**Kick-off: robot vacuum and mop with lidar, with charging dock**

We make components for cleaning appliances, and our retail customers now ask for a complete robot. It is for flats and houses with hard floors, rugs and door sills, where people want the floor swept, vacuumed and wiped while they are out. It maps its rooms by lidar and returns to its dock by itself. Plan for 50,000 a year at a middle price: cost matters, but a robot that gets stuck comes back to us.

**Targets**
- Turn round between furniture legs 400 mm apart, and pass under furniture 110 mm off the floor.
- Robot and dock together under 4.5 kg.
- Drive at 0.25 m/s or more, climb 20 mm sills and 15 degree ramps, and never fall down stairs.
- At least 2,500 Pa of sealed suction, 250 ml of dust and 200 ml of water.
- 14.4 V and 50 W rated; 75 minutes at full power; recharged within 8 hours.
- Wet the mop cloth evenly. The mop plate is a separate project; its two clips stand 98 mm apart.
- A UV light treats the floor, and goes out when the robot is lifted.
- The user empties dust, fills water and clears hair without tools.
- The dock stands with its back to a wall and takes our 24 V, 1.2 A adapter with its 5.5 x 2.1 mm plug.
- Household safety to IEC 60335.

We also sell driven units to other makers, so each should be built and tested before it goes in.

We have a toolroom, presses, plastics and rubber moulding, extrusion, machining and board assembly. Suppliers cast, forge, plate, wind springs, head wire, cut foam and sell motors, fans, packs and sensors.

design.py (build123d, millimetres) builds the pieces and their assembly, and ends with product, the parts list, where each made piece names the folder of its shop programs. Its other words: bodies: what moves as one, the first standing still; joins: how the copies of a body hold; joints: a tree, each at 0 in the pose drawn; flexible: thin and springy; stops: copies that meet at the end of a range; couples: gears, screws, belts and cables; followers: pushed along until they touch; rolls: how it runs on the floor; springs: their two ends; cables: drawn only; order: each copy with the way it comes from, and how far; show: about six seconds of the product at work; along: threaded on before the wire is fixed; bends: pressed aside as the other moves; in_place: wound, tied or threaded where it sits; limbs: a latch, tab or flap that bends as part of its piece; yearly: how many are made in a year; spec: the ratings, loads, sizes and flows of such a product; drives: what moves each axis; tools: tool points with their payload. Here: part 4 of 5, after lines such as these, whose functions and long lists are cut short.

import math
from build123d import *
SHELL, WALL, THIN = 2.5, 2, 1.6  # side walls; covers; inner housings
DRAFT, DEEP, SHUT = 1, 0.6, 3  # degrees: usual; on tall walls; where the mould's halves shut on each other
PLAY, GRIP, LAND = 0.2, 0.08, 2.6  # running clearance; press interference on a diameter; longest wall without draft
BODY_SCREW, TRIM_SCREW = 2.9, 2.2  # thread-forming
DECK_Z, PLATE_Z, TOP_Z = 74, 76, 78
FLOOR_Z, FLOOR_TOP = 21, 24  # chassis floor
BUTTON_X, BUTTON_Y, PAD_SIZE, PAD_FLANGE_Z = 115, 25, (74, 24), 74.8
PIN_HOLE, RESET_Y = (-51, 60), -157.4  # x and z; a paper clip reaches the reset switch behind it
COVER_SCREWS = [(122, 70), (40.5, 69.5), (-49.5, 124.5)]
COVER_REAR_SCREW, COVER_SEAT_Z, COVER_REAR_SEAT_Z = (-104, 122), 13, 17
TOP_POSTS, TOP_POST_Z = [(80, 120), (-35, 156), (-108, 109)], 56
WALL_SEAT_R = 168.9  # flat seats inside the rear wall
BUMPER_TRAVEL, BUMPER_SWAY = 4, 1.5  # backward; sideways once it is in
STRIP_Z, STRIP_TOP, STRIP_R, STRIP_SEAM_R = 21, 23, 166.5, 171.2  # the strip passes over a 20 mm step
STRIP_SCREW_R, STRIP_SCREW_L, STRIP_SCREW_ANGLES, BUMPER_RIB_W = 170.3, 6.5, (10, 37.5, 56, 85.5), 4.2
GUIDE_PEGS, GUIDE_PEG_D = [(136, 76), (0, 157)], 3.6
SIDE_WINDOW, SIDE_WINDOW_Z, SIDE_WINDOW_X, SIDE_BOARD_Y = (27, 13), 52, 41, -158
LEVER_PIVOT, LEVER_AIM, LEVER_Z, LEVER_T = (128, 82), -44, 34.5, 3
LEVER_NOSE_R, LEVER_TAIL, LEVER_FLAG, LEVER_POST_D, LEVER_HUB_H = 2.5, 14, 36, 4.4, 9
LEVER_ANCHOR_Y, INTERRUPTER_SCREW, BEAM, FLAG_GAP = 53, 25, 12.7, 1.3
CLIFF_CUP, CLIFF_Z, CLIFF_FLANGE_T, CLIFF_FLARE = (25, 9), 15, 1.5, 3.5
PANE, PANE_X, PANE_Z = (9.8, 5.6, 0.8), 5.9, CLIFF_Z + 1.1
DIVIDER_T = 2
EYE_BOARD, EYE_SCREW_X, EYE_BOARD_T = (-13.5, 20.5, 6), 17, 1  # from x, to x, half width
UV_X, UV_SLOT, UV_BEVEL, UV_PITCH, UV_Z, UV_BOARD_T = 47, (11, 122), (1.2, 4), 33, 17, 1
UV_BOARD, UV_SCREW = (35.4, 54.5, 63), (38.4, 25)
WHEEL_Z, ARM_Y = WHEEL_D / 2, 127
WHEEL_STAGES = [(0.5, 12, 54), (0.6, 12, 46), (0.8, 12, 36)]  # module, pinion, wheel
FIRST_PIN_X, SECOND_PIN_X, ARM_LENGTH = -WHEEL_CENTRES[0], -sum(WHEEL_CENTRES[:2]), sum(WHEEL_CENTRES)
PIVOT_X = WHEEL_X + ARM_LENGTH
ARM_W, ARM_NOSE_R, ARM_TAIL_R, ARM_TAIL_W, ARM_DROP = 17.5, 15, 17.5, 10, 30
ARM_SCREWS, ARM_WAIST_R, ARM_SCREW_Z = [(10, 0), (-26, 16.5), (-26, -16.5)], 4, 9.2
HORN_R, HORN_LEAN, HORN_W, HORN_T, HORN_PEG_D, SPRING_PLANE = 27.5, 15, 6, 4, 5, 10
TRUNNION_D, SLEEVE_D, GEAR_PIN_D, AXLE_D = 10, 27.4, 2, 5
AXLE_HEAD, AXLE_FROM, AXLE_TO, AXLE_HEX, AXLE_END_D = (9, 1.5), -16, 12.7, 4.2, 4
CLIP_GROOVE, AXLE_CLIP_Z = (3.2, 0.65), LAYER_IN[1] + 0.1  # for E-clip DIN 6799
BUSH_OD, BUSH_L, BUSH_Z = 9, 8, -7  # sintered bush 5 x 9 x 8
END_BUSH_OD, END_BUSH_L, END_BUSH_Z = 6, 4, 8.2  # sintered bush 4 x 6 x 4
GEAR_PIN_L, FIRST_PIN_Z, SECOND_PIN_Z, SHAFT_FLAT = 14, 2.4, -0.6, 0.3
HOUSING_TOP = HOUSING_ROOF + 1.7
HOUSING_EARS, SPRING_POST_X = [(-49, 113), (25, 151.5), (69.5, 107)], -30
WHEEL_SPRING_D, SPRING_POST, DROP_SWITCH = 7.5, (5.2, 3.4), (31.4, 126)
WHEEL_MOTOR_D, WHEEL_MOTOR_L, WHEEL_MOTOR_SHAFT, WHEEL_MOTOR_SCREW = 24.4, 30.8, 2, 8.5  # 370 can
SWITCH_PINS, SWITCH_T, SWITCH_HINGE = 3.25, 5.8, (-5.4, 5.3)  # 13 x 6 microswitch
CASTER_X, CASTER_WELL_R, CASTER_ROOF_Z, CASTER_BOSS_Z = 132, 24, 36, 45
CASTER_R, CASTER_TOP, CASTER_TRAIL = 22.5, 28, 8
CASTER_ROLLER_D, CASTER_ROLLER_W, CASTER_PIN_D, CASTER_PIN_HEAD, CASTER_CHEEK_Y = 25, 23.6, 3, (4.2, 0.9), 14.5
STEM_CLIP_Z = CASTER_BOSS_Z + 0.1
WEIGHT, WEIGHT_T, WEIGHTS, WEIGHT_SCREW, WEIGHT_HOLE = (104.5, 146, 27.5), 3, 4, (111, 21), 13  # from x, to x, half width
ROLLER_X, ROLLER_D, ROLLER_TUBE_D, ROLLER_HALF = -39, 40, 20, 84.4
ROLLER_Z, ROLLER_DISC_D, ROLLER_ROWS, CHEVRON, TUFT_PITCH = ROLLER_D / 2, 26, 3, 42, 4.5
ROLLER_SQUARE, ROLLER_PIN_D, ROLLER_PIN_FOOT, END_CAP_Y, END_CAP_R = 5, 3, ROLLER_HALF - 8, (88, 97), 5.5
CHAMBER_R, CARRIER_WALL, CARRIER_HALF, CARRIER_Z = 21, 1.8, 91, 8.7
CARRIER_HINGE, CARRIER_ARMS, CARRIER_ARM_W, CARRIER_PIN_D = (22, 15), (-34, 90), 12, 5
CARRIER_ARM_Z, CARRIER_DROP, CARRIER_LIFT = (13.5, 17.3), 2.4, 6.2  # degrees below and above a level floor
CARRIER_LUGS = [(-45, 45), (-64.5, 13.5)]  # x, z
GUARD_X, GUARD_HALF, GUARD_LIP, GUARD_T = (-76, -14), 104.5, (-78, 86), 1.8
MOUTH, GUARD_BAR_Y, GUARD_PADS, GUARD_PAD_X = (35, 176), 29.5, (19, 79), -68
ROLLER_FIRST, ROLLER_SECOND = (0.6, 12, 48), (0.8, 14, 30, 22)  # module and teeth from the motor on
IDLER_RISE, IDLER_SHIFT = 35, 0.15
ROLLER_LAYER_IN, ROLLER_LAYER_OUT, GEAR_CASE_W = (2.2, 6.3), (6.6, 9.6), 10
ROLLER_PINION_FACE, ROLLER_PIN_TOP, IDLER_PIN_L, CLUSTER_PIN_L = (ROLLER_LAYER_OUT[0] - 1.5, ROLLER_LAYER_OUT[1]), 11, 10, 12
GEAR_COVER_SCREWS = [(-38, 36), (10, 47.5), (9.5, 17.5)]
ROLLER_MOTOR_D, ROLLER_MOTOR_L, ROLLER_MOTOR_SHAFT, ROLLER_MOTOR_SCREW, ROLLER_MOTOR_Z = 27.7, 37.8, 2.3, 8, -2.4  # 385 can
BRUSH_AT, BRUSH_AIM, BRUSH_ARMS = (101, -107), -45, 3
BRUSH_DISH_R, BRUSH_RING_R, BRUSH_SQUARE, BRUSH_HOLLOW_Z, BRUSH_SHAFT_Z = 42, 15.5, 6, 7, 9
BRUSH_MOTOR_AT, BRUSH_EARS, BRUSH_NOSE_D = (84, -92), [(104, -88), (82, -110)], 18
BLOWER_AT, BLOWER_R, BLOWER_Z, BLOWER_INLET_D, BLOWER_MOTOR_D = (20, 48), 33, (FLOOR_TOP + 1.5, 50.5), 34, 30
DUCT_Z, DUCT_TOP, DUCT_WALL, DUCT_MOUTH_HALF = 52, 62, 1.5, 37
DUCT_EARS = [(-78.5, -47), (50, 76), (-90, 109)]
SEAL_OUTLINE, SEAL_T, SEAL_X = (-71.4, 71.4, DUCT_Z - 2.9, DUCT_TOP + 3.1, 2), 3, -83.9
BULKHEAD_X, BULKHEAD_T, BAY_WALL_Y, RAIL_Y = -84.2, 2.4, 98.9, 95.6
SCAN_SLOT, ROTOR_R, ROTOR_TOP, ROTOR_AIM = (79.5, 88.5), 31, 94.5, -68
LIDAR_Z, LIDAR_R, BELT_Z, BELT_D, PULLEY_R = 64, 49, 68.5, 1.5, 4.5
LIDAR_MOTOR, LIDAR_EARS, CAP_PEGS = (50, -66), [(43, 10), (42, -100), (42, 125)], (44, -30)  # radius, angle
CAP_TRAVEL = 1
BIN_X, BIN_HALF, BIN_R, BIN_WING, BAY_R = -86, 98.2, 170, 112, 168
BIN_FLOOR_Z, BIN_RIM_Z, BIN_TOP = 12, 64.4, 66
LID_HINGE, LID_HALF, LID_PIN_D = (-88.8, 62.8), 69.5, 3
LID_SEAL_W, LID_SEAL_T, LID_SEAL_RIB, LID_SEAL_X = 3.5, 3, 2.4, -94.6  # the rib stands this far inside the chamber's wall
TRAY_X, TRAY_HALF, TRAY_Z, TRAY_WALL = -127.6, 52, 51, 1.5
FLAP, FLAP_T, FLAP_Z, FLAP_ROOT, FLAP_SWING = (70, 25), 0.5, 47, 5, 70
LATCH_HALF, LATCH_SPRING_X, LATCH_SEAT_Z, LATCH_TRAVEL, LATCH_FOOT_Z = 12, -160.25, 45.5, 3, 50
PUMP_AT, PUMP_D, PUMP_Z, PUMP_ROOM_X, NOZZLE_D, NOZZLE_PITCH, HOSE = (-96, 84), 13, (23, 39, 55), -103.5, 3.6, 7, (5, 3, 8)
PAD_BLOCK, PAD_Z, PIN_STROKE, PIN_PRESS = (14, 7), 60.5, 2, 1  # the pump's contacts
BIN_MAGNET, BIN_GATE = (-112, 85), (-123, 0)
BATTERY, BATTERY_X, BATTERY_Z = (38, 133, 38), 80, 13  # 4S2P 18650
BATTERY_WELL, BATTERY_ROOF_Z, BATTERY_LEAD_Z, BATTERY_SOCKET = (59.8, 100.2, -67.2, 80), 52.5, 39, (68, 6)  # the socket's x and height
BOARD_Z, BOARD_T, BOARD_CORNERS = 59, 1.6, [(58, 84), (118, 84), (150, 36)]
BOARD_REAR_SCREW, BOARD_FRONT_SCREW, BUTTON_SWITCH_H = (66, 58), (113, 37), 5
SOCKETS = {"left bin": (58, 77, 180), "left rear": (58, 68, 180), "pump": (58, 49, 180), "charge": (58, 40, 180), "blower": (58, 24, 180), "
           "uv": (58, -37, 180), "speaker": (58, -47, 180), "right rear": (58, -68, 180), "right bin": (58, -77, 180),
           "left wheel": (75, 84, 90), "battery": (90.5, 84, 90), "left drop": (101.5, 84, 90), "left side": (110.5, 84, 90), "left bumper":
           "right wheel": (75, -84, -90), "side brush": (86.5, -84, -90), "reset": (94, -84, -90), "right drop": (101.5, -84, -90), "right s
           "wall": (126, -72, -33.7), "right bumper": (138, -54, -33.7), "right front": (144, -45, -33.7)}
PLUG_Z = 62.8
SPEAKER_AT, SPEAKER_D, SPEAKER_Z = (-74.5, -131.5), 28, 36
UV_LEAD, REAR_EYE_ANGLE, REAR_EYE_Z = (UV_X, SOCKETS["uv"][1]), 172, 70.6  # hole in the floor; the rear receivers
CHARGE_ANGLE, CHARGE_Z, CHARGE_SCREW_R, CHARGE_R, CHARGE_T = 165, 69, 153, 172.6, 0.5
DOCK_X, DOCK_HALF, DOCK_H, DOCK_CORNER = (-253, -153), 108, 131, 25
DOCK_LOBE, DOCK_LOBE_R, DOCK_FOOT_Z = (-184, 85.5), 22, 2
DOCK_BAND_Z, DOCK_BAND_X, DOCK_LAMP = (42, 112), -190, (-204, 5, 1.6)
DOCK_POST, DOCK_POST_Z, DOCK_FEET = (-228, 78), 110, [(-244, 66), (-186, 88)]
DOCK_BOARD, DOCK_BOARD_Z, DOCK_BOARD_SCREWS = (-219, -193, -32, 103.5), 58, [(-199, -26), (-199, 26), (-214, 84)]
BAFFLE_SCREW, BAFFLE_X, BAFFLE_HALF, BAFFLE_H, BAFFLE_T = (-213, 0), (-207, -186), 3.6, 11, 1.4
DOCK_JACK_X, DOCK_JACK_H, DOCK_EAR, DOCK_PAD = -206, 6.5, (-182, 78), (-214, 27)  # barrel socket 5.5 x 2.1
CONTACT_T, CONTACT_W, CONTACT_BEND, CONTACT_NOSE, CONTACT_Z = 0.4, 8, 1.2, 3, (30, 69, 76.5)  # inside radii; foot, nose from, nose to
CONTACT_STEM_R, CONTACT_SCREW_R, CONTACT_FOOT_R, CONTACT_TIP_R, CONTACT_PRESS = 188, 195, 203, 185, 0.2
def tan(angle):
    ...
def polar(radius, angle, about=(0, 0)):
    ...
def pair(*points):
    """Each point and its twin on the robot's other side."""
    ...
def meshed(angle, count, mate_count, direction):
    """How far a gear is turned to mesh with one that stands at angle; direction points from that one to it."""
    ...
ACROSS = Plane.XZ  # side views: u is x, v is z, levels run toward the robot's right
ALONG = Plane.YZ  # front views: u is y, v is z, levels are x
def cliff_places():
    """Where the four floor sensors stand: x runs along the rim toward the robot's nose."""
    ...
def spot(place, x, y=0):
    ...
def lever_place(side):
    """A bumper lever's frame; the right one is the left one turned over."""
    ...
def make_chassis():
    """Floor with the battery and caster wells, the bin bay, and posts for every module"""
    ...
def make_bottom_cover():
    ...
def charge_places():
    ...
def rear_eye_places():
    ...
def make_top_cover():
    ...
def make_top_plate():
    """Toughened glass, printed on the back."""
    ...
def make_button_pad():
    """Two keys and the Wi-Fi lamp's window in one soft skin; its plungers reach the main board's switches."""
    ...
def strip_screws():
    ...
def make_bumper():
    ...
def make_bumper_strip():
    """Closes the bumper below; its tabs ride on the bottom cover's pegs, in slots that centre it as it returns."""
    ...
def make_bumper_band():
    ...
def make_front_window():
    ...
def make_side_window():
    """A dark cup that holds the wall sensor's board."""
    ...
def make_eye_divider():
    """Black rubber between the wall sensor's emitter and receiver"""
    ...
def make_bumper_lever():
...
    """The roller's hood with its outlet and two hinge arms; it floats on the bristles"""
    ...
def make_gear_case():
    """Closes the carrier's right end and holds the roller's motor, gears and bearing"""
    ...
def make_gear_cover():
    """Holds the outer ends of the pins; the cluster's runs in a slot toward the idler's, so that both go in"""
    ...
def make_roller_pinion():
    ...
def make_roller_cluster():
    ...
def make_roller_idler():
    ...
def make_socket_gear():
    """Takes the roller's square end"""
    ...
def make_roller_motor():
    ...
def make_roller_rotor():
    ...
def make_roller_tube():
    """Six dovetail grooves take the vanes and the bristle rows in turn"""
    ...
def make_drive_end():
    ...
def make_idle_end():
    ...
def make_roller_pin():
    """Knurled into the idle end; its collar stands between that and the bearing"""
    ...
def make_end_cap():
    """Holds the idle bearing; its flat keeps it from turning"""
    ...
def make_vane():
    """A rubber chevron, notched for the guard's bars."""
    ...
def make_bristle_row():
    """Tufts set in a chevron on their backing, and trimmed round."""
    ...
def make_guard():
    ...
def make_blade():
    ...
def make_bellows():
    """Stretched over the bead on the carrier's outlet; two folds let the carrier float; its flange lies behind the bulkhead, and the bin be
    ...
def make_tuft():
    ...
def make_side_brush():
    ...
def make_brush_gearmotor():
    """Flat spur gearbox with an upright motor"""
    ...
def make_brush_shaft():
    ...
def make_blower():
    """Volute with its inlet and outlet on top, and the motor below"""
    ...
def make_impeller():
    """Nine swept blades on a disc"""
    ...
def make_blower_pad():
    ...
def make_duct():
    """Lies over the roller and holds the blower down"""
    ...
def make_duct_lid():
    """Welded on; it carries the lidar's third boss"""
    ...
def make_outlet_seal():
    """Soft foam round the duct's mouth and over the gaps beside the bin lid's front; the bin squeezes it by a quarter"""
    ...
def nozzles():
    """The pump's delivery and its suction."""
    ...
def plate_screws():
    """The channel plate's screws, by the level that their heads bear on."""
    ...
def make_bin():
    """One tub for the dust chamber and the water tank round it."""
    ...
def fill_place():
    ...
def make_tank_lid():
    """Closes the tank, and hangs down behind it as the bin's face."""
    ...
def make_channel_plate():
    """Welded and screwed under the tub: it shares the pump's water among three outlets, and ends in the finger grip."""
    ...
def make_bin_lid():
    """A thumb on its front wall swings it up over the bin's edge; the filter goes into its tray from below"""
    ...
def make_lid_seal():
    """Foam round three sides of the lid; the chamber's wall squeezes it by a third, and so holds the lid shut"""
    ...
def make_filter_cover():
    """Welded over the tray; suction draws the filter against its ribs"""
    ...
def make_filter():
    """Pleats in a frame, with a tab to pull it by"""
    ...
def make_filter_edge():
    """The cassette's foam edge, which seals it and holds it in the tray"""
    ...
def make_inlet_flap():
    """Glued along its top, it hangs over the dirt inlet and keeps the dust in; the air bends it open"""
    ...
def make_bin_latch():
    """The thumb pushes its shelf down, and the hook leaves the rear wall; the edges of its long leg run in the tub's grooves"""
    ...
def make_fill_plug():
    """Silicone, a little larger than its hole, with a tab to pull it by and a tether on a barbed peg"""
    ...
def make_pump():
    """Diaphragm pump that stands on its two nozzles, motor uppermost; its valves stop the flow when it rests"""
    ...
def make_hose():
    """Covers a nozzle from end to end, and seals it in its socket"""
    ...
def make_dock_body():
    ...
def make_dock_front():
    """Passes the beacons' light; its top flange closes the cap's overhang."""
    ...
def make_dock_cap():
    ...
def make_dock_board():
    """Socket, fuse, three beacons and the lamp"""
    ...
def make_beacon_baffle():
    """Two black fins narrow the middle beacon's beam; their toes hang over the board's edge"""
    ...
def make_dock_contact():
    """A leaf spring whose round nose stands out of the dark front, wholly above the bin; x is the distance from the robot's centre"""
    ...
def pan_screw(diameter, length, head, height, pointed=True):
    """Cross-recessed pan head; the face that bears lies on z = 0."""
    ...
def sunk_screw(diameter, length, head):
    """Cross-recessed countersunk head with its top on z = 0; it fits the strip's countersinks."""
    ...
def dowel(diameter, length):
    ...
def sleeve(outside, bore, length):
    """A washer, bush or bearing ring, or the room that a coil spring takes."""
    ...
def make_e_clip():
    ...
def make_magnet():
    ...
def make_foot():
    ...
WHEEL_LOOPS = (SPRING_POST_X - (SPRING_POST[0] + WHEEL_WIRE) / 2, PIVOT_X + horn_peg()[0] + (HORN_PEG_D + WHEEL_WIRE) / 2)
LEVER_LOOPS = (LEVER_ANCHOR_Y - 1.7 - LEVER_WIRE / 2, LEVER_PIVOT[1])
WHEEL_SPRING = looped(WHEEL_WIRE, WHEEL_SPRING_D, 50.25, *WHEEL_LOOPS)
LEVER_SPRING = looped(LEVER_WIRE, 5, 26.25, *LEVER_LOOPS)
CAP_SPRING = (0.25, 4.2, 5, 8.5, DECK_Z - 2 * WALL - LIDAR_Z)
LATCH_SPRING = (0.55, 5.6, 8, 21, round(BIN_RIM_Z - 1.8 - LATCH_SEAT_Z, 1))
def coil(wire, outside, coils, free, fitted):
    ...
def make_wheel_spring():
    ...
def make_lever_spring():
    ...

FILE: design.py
def make_cap_spring():
    return coil(*CAP_SPRING)


def make_latch_spring():
    return coil(*LATCH_SPRING)


# ---- Places
SIDES = {"left": 1, "right": -1}
UP, DOWN, FORWARD, BACK, LEFT, RIGHT = (0, 0, 1), (0, 0, -1), (1, 0, 0), (-1, 0, 0), (0, 1, 0), (0, -1, 0)


def copies(piece, places):
    return [place * piece for place in places]


def standing(points, z):
    """Screws driven from above, and other upright parts."""
    return [Pos(x, y, z) for x, y in points]


def hanging(points, z):
    """Screws driven from below."""
    return [Pos(x, y, z) * Rot(X=180) for x, y in points]


def pointing(origin, way):
    """An extension spring's place; its first loop lies level, round an upright post."""
    return Plane(origin, x_dir=Vector(UP).cross(Vector(way)), z_dir=way).location


def module_place(side):
    return Plane((PIVOT_X, side * ARM_Y, WHEEL_Z), x_dir=FORWARD, z_dir=(0, side, 0)).location


def in_modules(*places):
    return [module_place(side) * place for side in SIDES.values() for place in places]


def switch_place(side):
    middle = (DROP_SWITCH[0], side * DROP_SWITCH[1], HOUSING_TOP + SWITCH_T / 2)
    return Plane(middle, x_dir=(0, side, 0), z_dir=(0, 0, -side)).location * Pos(Z=-SWITCH_T / 2)


def roller_place(side):
    return Plane((ROLLER_X, 0, ROLLER_Z), x_dir=(-side, 0, 0), z_dir=(0, side, 0)).location


def in_gear_case(centres, z=0, turn=0):
    return [ACROSS.offset(CARRIER_HALF).location * Location((*centre, z), turn) for centre in centres]


def reset_place():
    """On its seat, which leans by its draft."""
    x, z = PIN_HOLE
    return Plane((x, RESET_Y + (z - FLOOR_TOP) * tan(DEEP), z), x_dir=FORWARD, z_dir=(0, -1, tan(DEEP))).location


def receiver_places():
    """They look backward through the rear wall; their boards lie on its seats."""
    seat_r = WALL_SEAT_R - 0.1 + (PLATE_Z - REAR_EYE_Z) * tan(DEEP)
    return [place * Plane((seat_r, 0, REAR_EYE_Z), x_dir=LEFT, z_dir=(1, 0, tan(DEEP))).location * Pos(Z=-1) for place in rear_eye_places()]


def flap_place():
    """On the inside of the bin's front wall, which leans by its draft."""
    return Plane((BIN_X - WALL - (BIN_RIM_Z - FLAP_Z) * tan(DEEP), 0, FLAP_Z), x_dir=RIGHT, z_dir=(-1, 0, tan(DEEP))).location


def wheel_spring_ends(side):
    y, z = side * (ARM_Y + SPRING_PLANE), WHEEL_Z + horn_peg()[1]
    return (WHEEL_LOOPS[0], y, z), (WHEEL_LOOPS[0] + WHEEL_SPRING[-1], y, z)


def lever_spring_ends(side):
    x, y = LEVER_PIVOT[0] - LEVER_TAIL, LEVER_LOOPS[0]
    return (x, side * y, LEVER_Z), (x, side * (y + LEVER_SPRING[-1]), LEVER_Z)


if __name__ == "__main__":
    sides = SIDES.values()
    long_screw, short_screw = pan_screw(BODY_SCREW, 9.5, 5.5, 2.4), pan_screw(BODY_SCREW, 8, 5.5, 2.4)
    cliff_screw, trim_screw, tiny_screw = (pan_screw(TRIM_SCREW, length, 4.2, 1.8) for length in (8, 6.5, 5))
    motor_screw = pan_screw(2.5, 5, 5, 2.1, pointed=False)

    axles, switches = in_modules(Pos(X=-ARM_LENGTH)), [switch_place(side) for side in sides]
    first_turn = meshed(0, *WHEEL_STAGES[0][1:], 180)
    second_turn = meshed(first_turn, *WHEEL_STAGES[1][1:], 180)
    axle_turn = meshed(second_turn, *WHEEL_STAGES[2][1:], 180)

    socket, idler, cluster, motor = roller_train()
    idler_turn = meshed(0, ROLLER_SECOND[3], ROLLER_SECOND[2], IDLER_RISE)
    cluster_turn = meshed(idler_turn, ROLLER_SECOND[2], ROLLER_SECOND[1], 0)
    pinion_turn = meshed(cluster_turn, ROLLER_FIRST[2], ROLLER_FIRST[1], 0)

    rows = [roller_place(-1) * Rot(Z=90 + 360 * k / ROLLER_ROWS) for k in range(ROLLER_ROWS)]

    caster, caster_axle = Pos(X=CASTER_X), Pos(CASTER_X - CASTER_TRAIL, 0, CASTER_ROLLER_D / 2) * Rot(X=90)
    brush, levers = Location(BRUSH_AT, BRUSH_AIM), [lever_place(side) for side in sides]
    eye_z, hub_top = FLOOR_TOP + CLIFF_FLANGE_T + EYE_BOARD_T, LEVER_Z + LEVER_HUB_H / 2 + PLAY
    wall_eye = Plane((SIDE_WINDOW_X, SIDE_BOARD_Y + EYE_BOARD_T, SIDE_WINDOW_Z), x_dir=DOWN, z_dir=RIGHT).location
    eyes = [place * Pos(Z=eye_z) * Rot(X=180) for place in cliff_places()] + [wall_eye]

    assembly = Compound(children=[
        Pos() * make_chassis(),  # Chassis-1
        Pos() * make_bottom_cover(),  # Bottom cover-1
        Pos() * make_top_cover(),  # Top cover-1
        Pos() * make_top_plate(),  # Top plate-1
        Pos(X=BUTTON_X) * make_button_pad(),  # Button pad-1
        *copies(long_screw, hanging(pair(*COVER_SCREWS), COVER_SEAT_Z)),  # Cover screw
        *copies(short_screw, hanging(pair(COVER_REAR_SCREW), COVER_REAR_SEAT_Z)),  # Rear cover screw
        *copies(long_screw, hanging(pair(*TOP_POSTS), TOP_POST_Z - WALL)),  # Top screw

        Pos() * make_bumper(),  # Bumper-1
        Pos() * make_bumper_strip(),  # Bumper strip-1
        Pos() * make_bumper_band(),  # Bumper band-1
        Pos() * make_front_window(),  # Front window-1
        Pos() * make_side_window(),  # Side window-1
        Pos(SIDE_WINDOW_X, SIDE_BOARD_Y, SIDE_WINDOW_Z + DIVIDER_T / 2) * Rot(X=180) * make_eye_divider(),  # Eye divider-1
        *copies(sunk_screw(TRIM_SCREW, STRIP_SCREW_L, 3.8), hanging(strip_screws(), STRIP_Z)),  # Strip screw
        *copies(make_bumper_lever(), levers),  # Bumper lever
        *copies(sleeve(6, 2.7, 0.5), standing(pair(LEVER_PIVOT), hub_top)),  # Lever washer
        *copies(trim_screw, standing(pair(LEVER_PIVOT), hub_top + 0.5)),  # Lever screw
        *copies(make_lever_spring(), [pointing(lever_spring_ends(side)[0], (0, side, 0)) for side in sides]),  # Lever spring
        *copies(make_interrupter(), levers),  # Bumper sensor
        *copies(trim_screw, standing(pair(spot(levers[0], LEVER_FLAG, -INTERRUPTER_SCREW)), LEVER_Z + 1)),  # Sensor screw

        *copies(make_cliff_housing(), cliff_places()),  # Cliff housing
        *copies(make_cliff_pane(), [place * Pos(way * PANE_X, 0, PANE_Z) for place in cliff_places() for way in (1, -1)]),  # Cliff pane
        *copies(make_eye_board(), eyes),  # Eye board
        *copies(cliff_screw, [eye * Pos(X=EYE_SCREW_X) * Rot(X=180) for eye in eyes[:4]]),  # Eye screw
        wall_eye * Pos(X=EYE_SCREW_X) * Rot(X=180) * trim_screw,  # Wall eye screw-1
        Pos(Z=UV_Z + UV_BOARD_T) * Rot(X=180) * make_uv_board(),  # UV board-1
        *copies(trim_screw, hanging(pair(UV_SCREW), UV_Z)),  # UV screw
        Pos(Z=BOARD_Z) * make_main_board(),  # Main board-1
        *copies(short_screw, standing(pair(BOARD_REAR_SCREW, BOARD_FRONT_SCREW), BOARD_Z + BOARD_T)),  # Board screw
        Pos(BATTERY_X, 0, BATTERY_Z) * make_battery(),  # Battery-1
        *copies(make_battery_pad(), standing(pair((BATTERY_X, 40)), BATTERY_ROOF_Z - 2)),  # Battery pad
        Pos(*SPEAKER_AT, SPEAKER_Z) * make_speaker(),  # Speaker-1
        *copies(make_small_sensor(), hanging(pair(BIN_MAGNET), DECK_Z)),  # Bin sensor
        *copies(make_small_sensor(), receiver_places()),  # Dock receiver
        reset_place() * make_small_sensor(),  # Reset switch-1
        Pos() * make_tank_contact(),  # Tank contact-1
        Pos() * make_tank_pins(),  # Tank pins-1
        *copies(make_charging_strip(), charge_places()),  # Charging strip
        *copies(tiny_screw, hanging([spot(place, CHARGE_SCREW_R) for place in charge_places()], CHARGE_Z - CHARGE_T)),  # Charging screw

        Pos() * make_lidar_cap(),  # Lidar cap-1
        *copies(make_cap_spring(), standing(cap_pegs(), LIDAR_Z + WALL)),  # Cap spring
        Pos() * make_lidar_base(),  # Lidar base-1
        Rot(Z=ROTOR_AIM) * make_lidar_rotor(),  # Lidar rotor-1
        Rot(Z=ROTOR_AIM) * make_lidar_optics(),  # Lidar optics-1
        Pos(*polar(*LIDAR_MOTOR)) * make_lidar_pulley(),  # Lidar pulley-1
        Pos() * make_lidar_belt(),  # Lidar belt-1
        *copies(long_screw, standing([polar(*ear) for ear in LIDAR_EARS], LIDAR_Z + WALL)),  # Lidar screw

        Pos() * make_left_housing(),  # Left housing-1
        Pos() * make_right_housing(),  # Right housing-1
        *copies(long_screw, standing([(x, side * y) for side in sides for x, y in HOUSING_EARS], FLOOR_TOP + WALL)),  # Housing screw
        module_place(1) * make_left_arm(),  # Left arm-1
        module_place(-1) * make_right_arm(),  # Right arm-1
        *copies(make_arm_plate(), in_modules(Pos())),  # Arm plate
        *copies(trim_screw, in_modules(*standing(ARM_SCREWS, ARM_SCREW_Z))),  # Arm screw
        *copies(make_wheel_motor(), in_modules(Pos())),  # Wheel motor
        *copies(make_wheel_rotor(), in_modules(Pos())),  # Wheel rotor
        *copies(make_wheel_encoder(), in_modules(Pos())),  # Wheel encoder
        *copies(motor_screw, in_modules(*standing(pair((0, WHEEL_MOTOR_SCREW)), WALL))),  # Wheel motor screw
        *copies(make_wheel_pinion(), in_modules(Pos())),  # Wheel pinion
        *copies(make_first_gear(), in_modules(Location((FIRST_PIN_X, 0), first_turn))),  # First gear
        *copies(make_second_gear(), in_modules(Location((SECOND_PIN_X, 0), second_turn))),  # Second gear
        *copies(make_axle_gear(), [axle * Rot(Z=axle_turn) for axle in axles]),  # Axle gear
        *copies(dowel(GEAR_PIN_D, GEAR_PIN_L), in_modules(Pos(FIRST_PIN_X, 0, FIRST_PIN_Z), Pos(SECOND_PIN_X, 0, SECOND_PIN_Z))),  # Gear pin
        *copies(sleeve(BUSH_OD, AXLE_D + 0.03, BUSH_L), [axle * Pos(Z=BUSH_Z) for axle in axles]),  # Axle bush
        *copies(sleeve(END_BUSH_OD, AXLE_END_D + 0.03, END_BUSH_L), [axle * Pos(Z=END_BUSH_Z) for axle in axles]),  # End bush
        *copies(make_axle(), [axle * Rot(Z=axle_turn) for axle in axles]),  # Axle
        *copies(make_e_clip(), [axle * Pos(Z=AXLE_CLIP_Z) for axle in axles]),  # Axle clip
        *copies(make_wheel_hub(), axles),  # Wheel hub
        *copies(make_tyre(), axles),  # Tyre
        *copies(make_wheel_spring(), [pointing(wheel_spring_ends(side)[0], FORWARD) for side in sides]),  # Wheel spring
        *copies(make_switch_case(), switches),  # Drop switch
        *copies(make_switch_lever(), switches),  # Switch lever

        caster * make_caster_fork(),  # Caster fork-1
        caster * make_caster_stem(),  # Caster stem-1
        caster * Pos(Z=STEM_CLIP_Z) * make_e_clip(),  # Caster clip-1
        caster_axle * make_caster_roller(),  # Caster roller-1
        caster_axle * Rot(X=180) * make_caster_pin(),  # Caster pin-1
        *copies(make_counterweight(), [Pos(Z=CASTER_ROOF_Z + WALL + k * WEIGHT_T) for k in range(WEIGHTS)]),  # Counterweight
        *copies(pan_screw(BODY_SCREW, 19, 5.5, 2.4), standing(pair(WEIGHT_SCREW), CASTER_ROOF_Z + WALL + WEIGHTS * WEIGHT_T)),  # Weight screw

        Pos() * make_carrier(),  # Carrier-1
        Pos() * make_bellows(),  # Bellows-1
        *copies(make_gear_case(), in_gear_case([(0, 0)])),  # Gear case
        *copies(make_gear_cover(), in_gear_case([(0, 0)])),  # Gear cover
        *copies(trim_screw, in_gear_case(CARRIER_LUGS, CARRIER_WALL)),  # Lug screw
        *copies(trim_screw, in_gear_case(GEAR_COVER_SCREWS, GEAR_CASE_W + THIN)),  # Gear cover screw
        *copies(make_roller_motor(), in_gear_case([motor], ROLLER_MOTOR_Z)),  # Roller motor
        *copies(make_roller_rotor(), in_gear_case([motor], ROLLER_MOTOR_Z, pinion_turn)),  # Roller rotor
        *copies(motor_screw, in_gear_case([polar(ROLLER_MOTOR_SCREW, a, motor) for a in (90, 270)], ROLLER_MOTOR_Z + CARRIER_WALL)),  # Roller motor screw
        *copies(make_roller_pinion(), in_gear_case([motor], turn=pinion_turn)),  # Roller pinion
        *copies(make_roller_cluster(), in_gear_case([cluster], turn=cluster_turn)),  # Cluster gear
        *copies(make_roller_idler(), in_gear_case([idler], turn=idler_turn)),  # Idler gear
        *copies(make_socket_gear(), in_gear_case([socket])),  # Socket gear
        *copies(dowel(GEAR_PIN_D, IDLER_PIN_L), in_gear_case([idler], ROLLER_PIN_TOP - IDLER_PIN_L)),  # Idler pin
        *copies(dowel(GEAR_PIN_D, CLUSTER_PIN_L), in_gear_case([cluster], ROLLER_PIN_TOP - CLUSTER_PIN_L)),  # Cluster pin
        *copies(sleeve(19, 13, 5), in_gear_case([socket], CARRIER_WALL - 5)),  # Drive bearing outer
        *copies(sleeve(12.9, 10, 5), in_gear_case([socket], CARRIER_WALL - 5)),  # Drive bearing inner
        roller_place(-1) * make_roller_tube(),  # Roller tube-1
        roller_place(-1) * make_drive_end(),  # Drive end-1
        roller_place(1) * make_idle_end(),  # Idle end-1
        *copies(make_vane(), rows),  # Vane
        *copies(make_bristle_row(), [row * Rot(Z=180 / ROLLER_ROWS) for row in rows]),  # Bristle row
        roller_place(1) * make_roller_pin(),  # Roller pin-1
        roller_place(1) * Pos(Z=END_CAP_Y[0] + 1.5) * sleeve(7, 4.4, 3),  # Idle bearing outer-1
        roller_place(1) * Pos(Z=END_CAP_Y[0] + 1.5) * sleeve(4.3, 3, 3),  # Idle bearing inner-1
        roller_place(1) * make_end_cap(),  # End cap-1
        Pos() * make_guard(),  # Guard-1
        Pos(ROLLER_X - MOUTH[0] / 2, 0, CARRIER_Z - GUARD_T) * Rot(X=90) * make_blade(),  # Blade-1

        Pos() * make_brush_gearmotor(),  # Brush gearmotor-1
        brush * make_brush_shaft(),  # Brush shaft-1
        *copies(long_screw, standing(BRUSH_EARS, FLOOR_TOP + WALL)),  # Gearmotor screw
        brush * make_side_brush(),  # Side brush-1
        *copies(make_tuft(), [brush * Rot(Z=360 * k / BRUSH_ARMS) for k in range(BRUSH_ARMS)]),  # Tuft

        Pos() * make_blower(),  # Blower-1
        Pos(*BLOWER_AT) * make_impeller(),  # Impeller-1
        *copies(make_blower_pad(), [Pos(*BLOWER_AT, FLOOR_TOP), Pos(*BLOWER_AT, BLOWER_Z[1])]),  # Blower pad
        Pos() * make_duct(),  # Duct-1
        Pos() * make_duct_lid(),  # Duct lid-1
        *copies(short_screw, standing(DUCT_EARS, DUCT_Z + DUCT_WALL)),  # Duct screw
        ALONG.offset(SEAL_X - SEAL_T).location * make_outlet_seal(),  # Outlet seal-1

        Pos() * make_bin(),  # Bin-1
        Pos() * make_tank_lid(),  # Tank lid-1
        Pos() * make_channel_plate(),  # Channel plate-1
        *copies(trim_screw, [place for z, centres in plate_screws().items() for place in hanging(centres, z)]),  # Plate screw
        flap_place() * make_inlet_flap(),  # Inlet flap-1
        Pos() * make_bin_lid(),  # Bin lid-1
        Pos(Z=LID_HINGE[1] - LID_SEAL_T) * make_lid_seal(),  # Lid seal-1
        Pos(Z=TRAY_Z) * make_filter(),  # Filter-1
        Pos(Z=TRAY_Z) * make_filter_edge(),  # Filter edge-1
        Pos() * make_filter_cover(),  # Filter cover-1
        Pos() * make_bin_latch(),  # Bin latch-1
        Pos(LATCH_SPRING_X, 0, LATCH_SEAT_Z) * make_latch_spring(),  # Latch spring-1
        fill_place() * make_fill_plug(),  # Fill plug-1
        Pos() * make_pump(),  # Pump-1
        Pos() * make_tank_pads(),  # Tank pads-1
        *copies(make_hose(), standing(nozzles(), PUMP_Z[0] - HOSE[2])),  # Hose
        *copies(make_magnet(), standing(pair(BIN_MAGNET), BIN_TOP - 3)),  # Bin magnet

        Pos() * make_dock_body(),  # Dock body-1
        Pos() * make_dock_front(),  # Dock front-1
        Pos() * make_dock_cap(),  # Dock cap-1
        Pos(Z=DOCK_BOARD_Z) * make_dock_board(),  # Dock board-1
        Pos(Z=DOCK_BOARD_Z + BOARD_T) * make_beacon_baffle(),  # Beacon baffle-1
        *copies(make_dock_contact(), charge_places()),  # Dock contact
        *copies(short_screw, standing(DOCK_BOARD_SCREWS, DOCK_BOARD_Z + BOARD_T) + standing([BAFFLE_SCREW], DOCK_BOARD_Z + BOARD_T + BAFFLE_T)),  # Dock board screw
        *copies(short_screw, standing([spot(place, CONTACT_SCREW_R) for place in charge_places()], CONTACT_Z[0] + CONTACT_T)),  # Contact screw
        *copies(long_screw, standing(pair(DOCK_EAR), DOCK_BAND_Z[0] + 0.1 + WALL)),  # Dock front screw
        *copies(long_screw, hanging(pair(DOCK_POST), DOCK_POST_Z - WALL)),  # Dock cap screw
        *copies(make_foot(), standing(pair(*DOCK_FEET), DOCK_FOOT_Z)),  # Dock foot
    ])


# ---- The product
WHITE, GREY, BLACK, DARK, SMOKED = "#e9e7e4 plastic", "#8d9094 plastic", "black plastic", "#0e0f12 plastic", "#2e2926 plastic"
NATURAL = "#f1eee2 plastic"


def made(material, finish, *names, **words):
    return {name: {"folder": name.lower().replace(" ", "_"), "material": material, "finish": finish, **words} for name in names}


def standard(size, *names):
    return {name: {"bought": size} for name in names}


def unit(sold_as, parts, **words):
    """A bought unit; parts gives the material, finish and grams of each of its pieces."""
    return {name: {"bought": sold_as, "material": material, "finish": finish, "grams": grams, **words.get(name.split()[-1], {})} for name, (material, finish, grams) in parts.items()}


def tapped(diameter, pitch, centres, start, end):
    return {"threads": [{"male": False, "d": diameter, "pitch": pitch, "from": [*centre, start], "to": [*centre, end]} for centre in centres]}


def each(name, count, first=1):
    return [f"{name}-{k}" for k in range(first, first + count)]


def one(*names, n=1):
    return [f"{name}-{n}" for name in names]


def put(names, way=UP, travel=100):
    return {"put": names, "from": way, "travel": travel}


def group(name, *steps):
    """Built aside; the first step is the piece that the others go on."""
    return {"group": name, "steps": [{"put": steps[0]}, *steps[1:]]}


def hinge(name, on, at, axis, **words):
    return {"name": name, "type": "hinge", "on": on, "moves": name, "at": at, "axis": axis, **words}


def slide(name, on, at, axis, travel, **words):
    return {"name": name, "type": "slide", "on": on, "moves": name, "at": at, "axis": axis, "range": travel, **words}


def mesh(follower, driver, follower_teeth, driver_teeth, *gears):
    return {"follows": follower, "drive": driver, "ratio": -driver_teeth / follower_teeth, "between": gears}


def spring(copy, first, second, ends):
    return {"copy": copy, "from": [first, ends[0]], "to": [second, ends[1]]}


def wheel_module(hand, side, n):
    """Bodies, joins, joints and the rest of one wheel module."""
    arm, housing, outward, inward = f"{hand.title()} arm-1", f"{hand.title()} housing-1", (0, side, 0), (0, -side, 0)
    plate, pins, pinion, first, second, last = f"Arm plate-{n}", each("Gear pin", 2, 2 * n - 1), *one("Wheel pinion", "First gear", "Second gear", "Axle gear", n=n)
    motor_screws, arm_screws = each("Wheel motor screw", 2, 2 * n - 1), each("Arm screw", 3, 3 * n - 2)
    swing, wheel, rotor, switch = (f"{hand} {name}" for name in ("arm", "wheel", "rotor", "switch lever"))
    first_gear, second_gear = f"{hand} first gear", f"{hand} second gear"

    def at(x):
        return PIVOT_X + x, side * ARM_Y, WHEEL_Z

    return {
        "bodies": {swing: [arm, plate, *pins, *motor_screws, *arm_screws, *one("Wheel motor", "Wheel encoder", "Axle bush", "End bush", n=n)], wheel: [*one("Wheel hub", "Tyre", "Axle", "Axle clip", n=n), last],
                   second_gear: [second], first_gear: [first], rotor: [f"Wheel rotor-{n}", pinion], switch: [f"Switch lever-{n}"]},
        "joins": [*[[pin, plate, "press"] for pin in pins], [f"Axle bush-{n}", plate, "press"], [f"End bush-{n}", arm, "press"],
                  [pinion, f"Wheel rotor-{n}", "press"],
                  [*one("Wheel hub", "Axle", n=n), "press"], [*one("Tyre", "Wheel hub", n=n), "overmould"], [f"Drop switch-{n}", housing, "press"]],
        "joints": [hinge(swing, "frame", at(0), RIGHT, range=[0, ARM_DROP], lifted=True), hinge(wheel, swing, at(-ARM_LENGTH), LEFT), hinge(second_gear, swing, at(SECOND_PIN_X), LEFT),
                   hinge(first_gear, swing, at(FIRST_PIN_X), LEFT), hinge(rotor, swing, at(0), LEFT),
                   hinge(switch, "frame", tuple((switch_place(side) * Pos(*SWITCH_HINGE, SWITCH_T / 2)).position), (0, 0, side), range=[0, 12])],
        "stops": [{"joint": swing, "at": angle, "between": [arm, housing]} for angle in (0, ARM_DROP)],
        "couples": [mesh(second_gear, wheel, *WHEEL_STAGES[2][1:], second, last), mesh(first_gear, second_gear, *WHEEL_STAGES[1][1:], first, second), mesh(rotor, first_gear, *WHEEL_STAGES[0][1:], pinion, first)],
        "followers": [{"joint": switch, "between": [f"Switch lever-{n}", arm], "toward": -1}],
        "springs": [spring(f"Wheel spring-{n}", "frame", swing, wheel_spring_ends(side))],
        "drives": [{"joint": wheel, "by": one("Wheel motor", "Wheel rotor", n=n), "rated": 0.25, "peak": 0.7, "speed": 490}],
        "order": [group(wheel, [f"Wheel hub-{n}"], {"put": [f"Tyre-{n}"], "in_place": "poured"}, put([f"Axle-{n}"], inward, 35)),  # the tyre is injected round the hub
                  group(swing, [arm], put([f"End bush-{n}"], inward, 15)),
                  group(f"{hand} module", [plate], put([f"Axle bush-{n}"], inward, 15), put(pins, outward, 20), put(one("Wheel motor", "Wheel rotor", "Wheel encoder", n=n), inward, 45),
                        put(motor_screws, outward, 20), put([pinion], outward, 10), put([f"@{wheel}"], inward, 40), put([last], outward, 20), put([f"Axle clip-{n}"], BACK, 10),
                        put([second], outward, 20), put([first], outward, 20), put([f"@{swing}"], outward, 25), put(arm_screws, outward, 20)),
                  put([f"@{hand} module"]), put([housing]), put(each("Housing screw", 3, 3 * n - 2)), put(one("Drop switch", "Switch lever", n=n), UP, 20), put([f"Wheel spring-{n}"], UP, 20)],
    }


def both_modules(word):
    modules = [wheel_module(hand, side, n)[word] for n, (hand, side) in enumerate(SIDES.items(), 1)]
    return modules[0] | modules[1] if word == "bodies" else modules[0] + modules[1]


def gear_axis(k):
    x, z = roller_train()[k]
    return x, -CARRIER_HALF, z


LIDAR = one("Lidar base", "Lidar rotor", "Lidar optics", "Lidar pulley", "Lidar belt")
DOCK = [*one("Dock body", "Dock front", "Dock cap", "Dock board", "Beacon baffle"), *each("Dock contact", 2), *each("Dock board screw", 4), *each("Contact screw", 2),
        *each("Dock front screw", 2), *each("Dock cap screw", 2), *each("Dock foot", 4)]
BIN_OUT, LID_OPEN, RUN = 150, 226, 300
POWER_CORES, SENSOR_CORES, EYE_CORES = ("red", "black"), ("red", "yellow", "black"), ("red", "black", "yellow", "white")


def cable(diameter, colour, start, leaves, way, end, arrives, starts_on="frame", ends_on="frame"):
    points = [start, *way, end]
    headings = [leaves, *[[b - a for a, b in zip(before, after)] for before, after in zip(points, points[2:])], arrives]
    bodies = [starts_on] * (len(points) - 1) + [ends_on]
    return {"d": diameter, "finish": f"{colour} plastic", "through": [list(stop) for stop in zip(bodies, points, headings)]}

def lead(socket, diameter, colours, way, end, arrives, ends_on="frame", spread=None, sunk=4):
    """Cores side by side from one of the main board's sockets; they start sunk in its mouth, and spread is the step between their terminals at the far end."""
    x, y, facing = SOCKETS[socket]
    points, cores = [(*polar(-sunk, facing, (x, y)), PLUG_Z), *way, end], []
    bearings = [facing, *[math.degrees(math.atan2(after[1] - before[1], after[0] - before[0])) for before, after in zip(points, points[2:])]]
    steps = [(*polar(diameter, bearing + 90), 0) for bearing in bearings]
    for k, colour in enumerate(colours):
        shift = k - (len(colours) - 1) / 2
        start, *middle, last = [tuple(p + shift * s for p, s in zip(point, step)) for point, step in zip(points, [*steps, spread or steps[-1]])]
        cores.append(cable(diameter, colour, start, (*polar(1, facing), 0), middle, last, arrives, ends_on=ends_on))
    return cores


def side_leads(hand, side):
    """The cables that come in pairs."""
    front_eye, side_eye = cliff_places()[side < 0::2]
    eye_z = FLOOR_TOP + CLIFF_FLANGE_T + EYE_BOARD_T
    contact = spot(charge_places()[side < 0], CONTACT_FOOT_R - 2.2)
    pad_y = PUMP_AT[1] + side * PAD_BLOCK[0] / 4

    def way(*points):
        return [(x, side * y, z) for x, y, z in points]

    return [
        *lead(f"{hand} wheel", 1.1, (*POWER_CORES, "grey", "white", "blue", "yellow"), way((66, 97, 62), (51, 94, 57)), *way((PIVOT_X, 91, WHEEL_Z + 10.6)), DOWN, f"{hand} arm", (-1.3 * side, 0, 0)),
        *lead(f"{hand} front", 0.8, EYE_CORES, way((152.5, 46.5, 53)), (*spot(front_eye, 10), eye_z), DOWN),
        *lead(f"{hand} bumper", 0.8, SENSOR_CORES, way((145, 55, 54)), (*spot(lever_place(side), LEVER_FLAG, -18), LEVER_Z + 5), DOWN),
        *lead(f"{hand} side", 0.8, EYE_CORES, way((105, 106, 55), (90, 128, 41)), (*spot(side_eye, 10), eye_z), DOWN),
        *lead(f"{hand} drop", 0.8, ("blue", "black"), way((90, 105, 67), (50, 114, 69), (33, 119, 68.5)), *way((DROP_SWITCH[0] - 3.5, DROP_SWITCH[1] - 2.54, HOUSING_TOP + SWITCH_T / 2 + 0.6)), DOWN, spread=(0, -5.08, 0)),
        *lead(f"{hand} bin", 0.8, SENSOR_CORES, way((30, 78, 66), (-10, 88, 68), (-50, 78, 69), (-88, 85, 71)), *way((BIN_MAGNET[0] + 5, BIN_MAGNET[1], DECK_Z - 0.7)), BACK),
        *lead(f"{hand} rear", 0.8, SENSOR_CORES, way((30, 70, 66), (-20, 72, 68), (-60, 42, 68), (-100, 27, 69.5), (-148, 23, 69.5)), tuple(receiver_places()[side < 0].position), BACK),
        cable(1.6, POWER_CORES[side < 0], (*contact, CONTACT_Z[0] + CONTACT_T), UP, way((-198, 48, 41), (-210, 33, 47)), *way((*DOCK_PAD, DOCK_BOARD_Z)), UP, "dock", "dock"),
        cable(0.8, POWER_CORES[side < 0], (BIN_X - 3, pad_y, PAD_Z), BACK, [], (PUMP_AT[0], pad_y, PUMP_Z[2]), DOWN, "bin", "bin"),
    ]


def strip_end(k):
    return (*spot(charge_places()[k], CHARGE_SCREW_R - 8), CHARGE_Z - CHARGE_T / 2), (*polar(1, (1 - 2 * k) * CHARGE_ANGLE), 0)


# Supply rails
#   DOCK, 24 V, 1.2 A: adapter, dock socket and fuse, dock contacts, charging strips, "charge" cable. It feeds a charger chip (1 A, 16.8 V, with the
#     pack's thermistor) that needs no processor, and the 5 V converter, so a flat robot wakes on its dock.
#   BATT, 14.4 V, 5 A: pack with protection board and thermistor, "battery" cable, fuse.
#   VBAT: BATT behind a MOSFET, which the power key turns on and the processor holds on. Off, the robot draws under 0.05 mA.
#   +5V, 2 A: step-down converter on VBAT or DOCK; lidar, pump, UV lamps, amplifier.
#   +3V3, 0.6 A: regulator on +5V; mapping computer with its radio, processor, gyroscope, encoders and sensors.
# Loads, their drivers and their cables
#   Wheel motors: a bridge each, which brakes by shorting and spares the gears by a limit of 0.7 A; "wheel" cables, with the encoders' supply and two channels.
#   Roller motor, 0.9 A, slowed to draw 0.6 A, and side brush, 0.2 A: each a MOSFET with flywheel diode, a resettable fuse, and a shunt by which the processor stops it
#     after a second above 1.5 A and 0.4 A; "roller" and "side brush" cables. The roller's pushes onto the motor's spades from above.
#   Pump, 0.2 A, and UV lamps, 0.15 A: a MOSFET each; "pump" cable by the spring pins and the bin's pads, and "uv" cable.
#     The processor puts the lamps out as soon as any one floor sensor loses the floor.
#   Blower, 2.1 A, slowed to draw 1.6 A: its own driver; "blower" cable with PWM and speed signal.
#   Lidar, 0.5 A: "lidar" cable with serial data to the mapping computer, motor PWM and the cap switches; coils in the unit feed the rotor.
#   Floor and wall sensors: processor inputs, read with their emitters pulsed on and off by one MOSFET; "front", "side" and "wall" cables.
#   Bumper, wheel-drop, bin and docking sensors: processor inputs; "bumper", "drop", "bin" and "rear" cables.
#   Loudspeaker: amplifier; "speaker" cable.
# Each cable has a keyed plug of its own. The dock's mains adapter is left out: the dock ends at its socket.
# There is no stop button: either key, or a dropped wheel, makes the processor turn every driver off; the switch on the "reset" cable drops VBAT.
CABLES = [
    *side_leads("left", 1), *side_leads("right", -1),
    # a loop in the end of the well lets the pack be drawn out before it is unplugged
    *lead("battery", 1.8, SENSOR_CORES, [(90.5, 95, 53), (90.5, 87, 42), (90, 77.5, 37), (88, 75, 23), (79, 73.5, 16.5), (69.5, 71, 23)],
          (BATTERY_SOCKET[0], (BATTERY[1] + BATTERY_SOCKET[1]) / 2, BATTERY_LEAD_Z - 4), UP, spread=(1.8, 0, 0), sunk=12),
    *lead("side brush", 1.1, POWER_CORES, [(86.5, -94, 61.5)], (BRUSH_MOTOR_AT[0] + 2, BRUSH_MOTOR_AT[1] - 7, FLOOR_TOP + 29), DOWN),
    *lead("roller", 1.6, POWER_CORES, [(42, -24, 55), (23, -27, 50), (16, -45, 48)], (gear_axis(3)[0] + 1.2, -CARRIER_HALF - ROLLER_MOTOR_Z + ROLLER_MOTOR_L + 1.2, gear_axis(3)[2] + 0.4), DOWN, "carrier",
          (2.2, 0, -2 * ROLLER_MOTOR_D / 3), sunk=6),
    *lead("blower", 1.2, (*POWER_CORES, "yellow", "blue"), [], (45, 30, BLOWER_Z[1]), DOWN, sunk=6),
    *lead("lidar", 0.8, (*POWER_CORES, "white", "yellow", "blue"), [(46, -7, 59.5), (35, -9, 57.5)], (28, -10, LIDAR_Z), UP),
    *lead("uv", 1, POWER_CORES, [(UV_LEAD[0] + 0.5, UV_LEAD[1], 50), (*UV_LEAD, 34)], (*UV_LEAD, UV_Z + UV_BOARD_T), DOWN),
    *lead("speaker", 0.8, POWER_CORES, [(45, -55, 61), (20, -70, 61), (-40, -84, 60), (-64, -101, 46), (SPEAKER_AT[0], -112, 33.5)], (SPEAKER_AT[0], SPEAKER_AT[1] + 6.75, SPEAKER_Z - 4), RIGHT),
    *lead("wall", 0.8, EYE_CORES, [(130, -79, 58), (119, -86, 53), (101, -104, 58), (92, -126, 62), (76, -138, 62), (54, -149, 60), (43, -150, 48)], (SIDE_WINDOW_X, SIDE_BOARD_Y + EYE_BOARD_T, SIDE_WINDOW_Z - 10), RIGHT, "bumper"),
    *lead("reset", 0.8, ("white", "black"), [(86, -100, 66), (40, -101, 66), (-36, -101, 66), (-51, -118, 66), (-51, -151, 68)], (PIN_HOLE[0], RESET_Y - 0.1, PIN_HOLE[1] + 4), DOWN),
    *lead("pump", 1, POWER_CORES, [(38, 60, 66), (-20, 76, 67), (-68, 84, 69)], (BULKHEAD_X + 4.4, PUMP_AT[1], PAD_Z + PAD_BLOCK[1] / 2), DOWN, spread=(0, -PAD_BLOCK[0] / 2, 0)),
    *lead("charge", 1.6, ["red"], [(44, 47, 66), (10, 62, 68), (-60, 52, 70), (-112, 34, 69.3)], *strip_end(0)),
    *lead("charge", 1.6, ["black"], [(44, 44, 66), (10, 58, 68), (-50, 42, 69.5), (-80, 0, 69.5), (-112, -30, 69.3)], *strip_end(1)),
]

product = {
    "name": "Wiami lidar robot vacuum and mop with charging dock",
    "yearly": 50000,
    "pieces": {
        **made("PC-ABS", WHITE, "Chassis", "Bumper", "Bumper strip", "Bottom cover", "Top cover", "Lidar cap", "Left housing", "Right housing"),
        **made("ABS", WHITE, "Left arm", "Right arm", "Arm plate", "Wheel hub", "Carrier", "Gear case", "Guard", "Dock body", "Dock cap"),
        **made("ABS", GREY, "Duct", "Duct lid", "Roller tube", "Drive end", "Idle end", "Bin lid", "Filter cover"),
        **made("ABS", SMOKED, "Bin", "Tank lid", "Channel plate"),
        **made("ABS", BLACK, "Cliff housing", "Beacon baffle"),
        **made("PC", DARK, "Front window", "Side window", "Cliff pane", "Dock front"),
        **made("acetal (POM)", NATURAL, "Wheel pinion", "Second gear", "Roller pinion", "Idler gear", "Bumper lever", "End cap"),
        **made("acetal (POM)", WHITE, "Caster fork", "Gear cover"),
        **made("acetal (POM)", BLACK, "Bin latch"),
        **made("PA6", NATURAL, "First gear", "Cluster gear", "Socket gear"),
        **made("PA6-GF30", NATURAL, "Axle gear"),
        **made("PA6", BLACK, "Caster roller"),
        **made("TPU", "black rubber", "Tyre"),
        **made("TPU", WHITE, "Side brush", "Bumper band", "Button pad"),
        **made("rubber EPDM", "#8d9094 rubber", "Vane", "Blade", "Inlet flap"),
        **made("rubber EPDM", "black rubber", "Eye divider"),
        **made("silicone", "#55585c rubber", "Bellows", "Fill plug"),
        **made("foam", "black foam", "Battery pad", "Blower pad", "Outlet seal", "Lid seal"),
        **made("cold-heading steel C10C", "zinc steel", "Axle", "Caster stem", "Caster pin", "Roller pin"),
        **made("spring steel", "spring steel", "Wheel spring", "Lever spring", "Cap spring"),
        **made("stainless steel 304", "stainless steel", "Latch spring"),
        **made("galvanised steel DX51D", "zinc steel", "Counterweight"),
        **made("brass C260", "nickel", "Charging strip"),
        **made("phosphor bronze", "black nickel", "Dock contact", flexible=True),
        **made("FR4", "green plastic", "Main board", "Eye board", "Dock board"),
        **made("FR4", BLACK, "UV board"),
        **standard("TAPPING 2.9x19", "Weight screw"),
        **standard("TAPPING 2.9x9.5", "Cover screw", "Top screw", "Lidar screw", "Housing screw", "Gearmotor screw", "Dock front screw", "Dock cap screw"),
        **standard("TAPPING 2.9x8", "Rear cover screw", "Board screw", "Duct screw", "Dock board screw", "Contact screw"),
        **standard("TAPPING 2.2x8", "Eye screw"),
        **standard("TAPPING 2.2x6.5", "Lever screw", "Sensor screw", "Wall eye screw", "UV screw", "Arm screw", "Lug screw", "Gear cover screw", "Plate screw"),
        **standard("TAPPING 2.2x5", "Charging screw"),
        **standard("ISO7045 M2.5x5", "Wheel motor screw", "Roller motor screw"),
        **unit("countersunk tapping screw ISO 7050 ST2.2 x 6.5", {"Strip screw": ("steel", "zinc steel", 0.2)},
               screw={"threads": [{"male": True, "d": TRIM_SCREW, "pitch": -0.8, "from": [0, 0, -1.1], "to": [0, 0, -STRIP_SCREW_L]}]}),
        **standard("ISO7089 M2.5", "Lever washer"),
        **standard("ISO2338 2x14", "Gear pin"),
        **standard("ISO2338 2x10", "Idler pin"),
        **standard("ISO2338 2x12", "Cluster pin"),
        **standard("DIN6799 3.2", "Caster clip", "Axle clip"),
        **standard("BEARING 6800", "Drive bearing outer", "Drive bearing inner"),
        **standard("BEARING 683", "Idle bearing outer", "Idle bearing inner"),
        **standard("MAGNET 6x3", "Bin magnet"),
        **standard("FOOT 10x2", "Dock foot"),
        **unit("toughened glass panel 318 x 2, cut out and printed on the back", {"Top plate": ("glass", "#dcdddd paint", 365)}),
        **unit("sintered bronze bush 5 x 9 x 8", {"Axle bush": ("sintered bronze", "bronze", 2.3)}),
        **unit("sintered bronze bush 4 x 6 x 4", {"End bush": ("sintered bronze", "bronze", 0.4)}),
        **unit("brushed DC motor 370 with Hall encoder, 14.4 V, 5000 rpm, 1.6 A stall",
               {"Wheel motor": ("steel", "zinc steel", 52), "Wheel rotor": ("steel", "blackened steel", 3), "Wheel encoder": ("FR4", "green plastic", 2)},
               motor=tapped(2.5, 0.45, pair((0, WHEEL_MOTOR_SCREW)), 0, -4)),
        **unit("brushed DC motor RS-385 with spade terminals, 14.4 V, 9500 rpm, 0.9 A, 4 A stall", {"Roller motor": ("steel", "zinc steel", 73), "Roller rotor": ("steel", "steel", 1.7)},
               motor=tapped(2.5, 0.45, pair((0, ROLLER_MOTOR_SCREW)), 0, -4)),
        **unit("flat DC gear motor 14.4 V, 30 to 1, 330 rpm, 0.6 A stall, square shaft with a snap groove in each of its four faces", {"Brush gearmotor": ("ABS", BLACK, 62), "Brush shaft": ("acetal", NATURAL, 2)}),
        **unit("brushless blower motor with driver and speed output, 14.4 V 30 W, 3000 Pa", {"Blower": ("PBT-GF30", BLACK, 140), "Impeller": ("PBT-GF30", GREY, 30)}),
        **unit("360 degree lidar with its motor, belt and three 0.3 N cap switches, 5 V 0.5 A",
               {"Lidar base": ("PC", BLACK, 110), "Lidar rotor": ("PC", WHITE, 80), "Lidar optics": ("PC", DARK, 1), "Lidar pulley": ("acetal", NATURAL, 0.5), "Lidar belt": ("rubber", "black rubber", 0.5)}),
        **unit("lever microswitch D2F-L, 30 V 2 A", {"Drop switch": ("PBT", BLACK, 0.6), "Switch lever": ("stainless steel", "stainless steel", 0.1)}),
        **unit("lithium-ion pack 4S2P 18650, 14.4 V 5200 mAh, with protection board and thermistor", {"Battery": ("PVC", "#2a6fc0 plastic", 400)}),
        **unit("voice loudspeaker 28 mm, 8 ohm, 1 W", {"Speaker": ("steel", "blackened steel", 6)}),
        **unit("slotted optical switch with mounting ear, 3.3 V", {"Bumper sensor": ("PC", BLACK, 1.5)}),
        **unit("Hall switch module, 3.3 V", {"Bin sensor": ("FR4", "green plastic", 0.5)}),
        **unit("infrared receiver module 38 kHz, 3.3 V", {"Dock receiver": ("FR4", BLACK, 0.5)}),
        **unit("push switch module, 12 V 50 mA", {"Reset switch": ("FR4", BLACK, 0.5)}),
        **unit("spring pin connector, 2 poles, 2 A, 2 mm stroke, 0.7 N a pin", {"Tank contact": ("PA6", BLACK, 0.8), "Tank pins": ("brass", "gold", 0.2)}),
        **unit("pad connector for spring pins, 2 poles, 2 A", {"Tank pads": ("PA6", BLACK, 0.5)}),
        **unit("micro diaphragm water pump, 5 V 0.2 A", {"Pump": ("ABS", BLACK, 14)}),
        **unit("silicone hose 5 x 3", {"Hose": ("silicone", "clear", 0.5)}),
        **unit("pleated HEPA 11 filter cassette 99 x 31 x 7 with foam edge", {"Filter": ("paper", "white plastic", 6), "Filter edge": ("foam", "black foam", 0.3)}),
        **unit("nylon bristle strip with dovetail backing, 9 high", {"Bristle row": ("nylon bristle", BLACK, 4)}),
        **unit("nylon bristle tuft, 53 long, heat-set so that the floor bends its tip up by 2", {"Tuft": ("nylon bristle", WHITE, 0.3)}, Tuft={"flexible": True}),
    },
    "bodies": {
        "frame": one("Chassis"),
        **both_modules("bodies"),
        "caster": one("Caster fork", "Caster stem", "Caster clip", "Caster pin"),
        "caster roller": one("Caster roller"),
        "carrier": [*one("Carrier", "Bellows", "Gear case", "Gear cover", "Roller motor", "Drive bearing outer", "Idle bearing outer", "End cap", "Guard", "Blade"),
                    *each("Lug screw", 2), *each("Gear cover screw", 3), *each("Roller motor screw", 2), *one("Idler pin", "Cluster pin")],
        "roller": [*one("Roller tube", "Drive end", "Idle end", "Roller pin", "Idle bearing inner", "Socket gear", "Drive bearing inner"), *each("Vane", ROLLER_ROWS), *each("Bristle row", ROLLER_ROWS)],
        "idler": one("Idler gear"),
        "cluster": one("Cluster gear"),
        "roller rotor": one("Roller rotor", "Roller pinion"),
        "side brush": [*one("Side brush", "Brush shaft"), *each("Tuft", BRUSH_ARMS)],
        "lidar": one("Lidar rotor", "Lidar optics"),
        "lidar pulley": one("Lidar pulley"),
        "lidar cap": one("Lidar cap"),
        "blower": one("Impeller"),
        "bumper": [*one("Bumper", "Bumper strip", "Bumper band", "Front window", "Side window", "Eye divider", "Wall eye screw"), "Eye board-5", *each("Strip screw", 8)],
        "left lever": one("Bumper lever"),
        "right lever": one("Bumper lever", n=2),
        "bin": [*one("Bin", "Tank lid", "Channel plate", "Fill plug", "Pump", "Tank pads", "Latch spring", "Inlet flap"), *each("Plate screw", 6), *each("Hose", 2), *each("Bin magnet", 2)],
        "bin latch": one("Bin latch"),
        "tank pins": one("Tank pins"),
        "bin lid": one("Bin lid", "Lid seal", "Filter", "Filter edge", "Filter cover"),
        "dock": DOCK,
    },
    "joins": [
        *both_modules("joins"),
        *[[*one(*names), how] for how, *names in (
            ("glue", "Top plate", "Top cover"), ("glue", "Button pad", "Top cover"),  # on elastic tape, which lets glass and plastic grow apart
            ("glue", "Bumper band", "Bumper"), ("glue", "Front window", "Bumper"), ("glue", "Side window", "Bumper"),
            ("glue", "Speaker", "Chassis"), ("glue", "Tank contact", "Chassis"), ("glue", "Reset switch", "Chassis"), ("glue", "Outlet seal", "Chassis"), ("glue", "Blade", "Guard"), ("glue", "Lid seal", "Bin lid"), ("glue", "Inlet flap", "Bin"),
            ("glue", "Drive end", "Roller tube"), ("glue", "Idle end", "Roller tube"), ("glue", "Tank pads", "Bin"),
            ("weld", "Duct lid", "Duct"), ("weld", "Tank lid", "Bin"), ("weld", "Channel plate", "Bin"), ("weld", "Filter cover", "Bin lid"), ("snap", "Guard", "Carrier"), ("snap", "Side brush", "Brush shaft"),
            ("press", "Caster stem", "Caster fork"), ("press", "Caster pin", "Caster fork"), ("press", "Roller pinion", "Roller rotor"), ("press", "Roller pin", "Idle end"),
            ("press", "Drive bearing outer", "Gear case"), ("press", "Socket gear", "Drive bearing inner"), ("press", "Idle bearing outer", "End cap"), ("press", "Idle bearing inner", "Roller pin"),
            ("press", "Idler pin", "Gear cover"), ("press", "Cluster pin", "Gear case"), ("press", "Bellows", "Carrier"), ("press", "Fill plug", "Tank lid"),
            ("press", "Filter edge", "Bin lid"), ("press", "Eye divider", "Side window"))],
        *[[pane, f"Cliff housing-{k // 2 + 1}", "glue"] for k, pane in enumerate(each("Cliff pane", 8))],
        *[["Side brush-1", tuft, "overmould"] for tuft in each("Tuft", BRUSH_ARMS)],
        *[[copy, f"{host}-1", how] for name, count, host, how in (
            ("Bin magnet", 2, "Tank lid", "glue"), ("Hose", 2, "Pump", "press"), ("Hose", 2, "Bin", "press"), ("Battery pad", 2, "Chassis", "glue"),
            ("Blower pad", 2, "Blower", "glue"), ("Bin sensor", 2, "Top cover", "glue"), ("Dock receiver", 2, "Top cover", "glue"), ("Dock foot", 4, "Dock body", "glue")) for copy in each(name, count)],
    ],
    "joints": [
        *both_modules("joints"),
        hinge("caster", "frame", (CASTER_X, 0, CASTER_ROOF_Z), UP),
        hinge("caster roller", "caster", (CASTER_X - CASTER_TRAIL, 0, CASTER_ROLLER_D / 2), LEFT),
        hinge("carrier", "frame", (CARRIER_HINGE[0], 0, CARRIER_HINGE[1]), LEFT, range=[-CARRIER_DROP, CARRIER_LIFT], holds_by="load", lifted=True),  # the floor carries it by the bristles
        *[hinge(name, "carrier", gear_axis(k), LEFT) for k, name in enumerate(("roller", "idler", "cluster", "roller rotor"))],  # the bristles sweep backward, up the blade
        hinge("side brush", "frame", (*BRUSH_AT, BRUSH_SHAFT_Z), UP),
        hinge("lidar", "frame", (0, 0, BELT_Z), UP),
        hinge("lidar pulley", "frame", (*polar(*LIDAR_MOTOR), BELT_Z), UP),
        slide("lidar cap", "frame", (0, 0, DECK_Z), UP, [-CAP_TRAVEL, 0]),  # it also tips on its three springs
        hinge("blower", "frame", (*BLOWER_AT, BLOWER_Z[0]), UP),
        slide("bumper", "frame", (GUIDE_PEGS[0][0], 0, STRIP_TOP), FORWARD, [-BUMPER_TRAVEL, 0]),  # it also yields sideways, so that one lever trips first
        *[hinge(f"{hand} lever", "frame", (LEVER_PIVOT[0], side * LEVER_PIVOT[1], LEVER_Z), (0, 0, -side), range=[0, 10]) for hand, side in SIDES.items()],
        slide("bin", "frame", (BIN_X, 0, FLOOR_TOP), BACK, [0, BIN_OUT], comes_out=True, after={"dock": RUN, "bin latch": LATCH_TRAVEL}),
        slide("bin latch", "bin", (LATCH_SPRING_X, 0, BIN_RIM_Z), DOWN, [0, LATCH_TRAVEL]),
        slide("tank pins", "frame", (BULKHEAD_X, PUMP_AT[1], PAD_Z), BACK, [PIN_PRESS - PIN_STROKE, PIN_PRESS]),
        hinge("bin lid", "bin", (LID_HINGE[0], 0, LID_HINGE[1]), LEFT, range=[0, LID_OPEN], after={"dock": RUN, "bin latch": LATCH_TRAVEL, "bin": BIN_OUT}, holds_by="hand"),
        slide("dock", "frame", (DOCK_X[1], 0, CHARGE_Z), BACK, [0, RUN], loose=True),  # no guide: it stays on the floor when the robot drives off
    ],
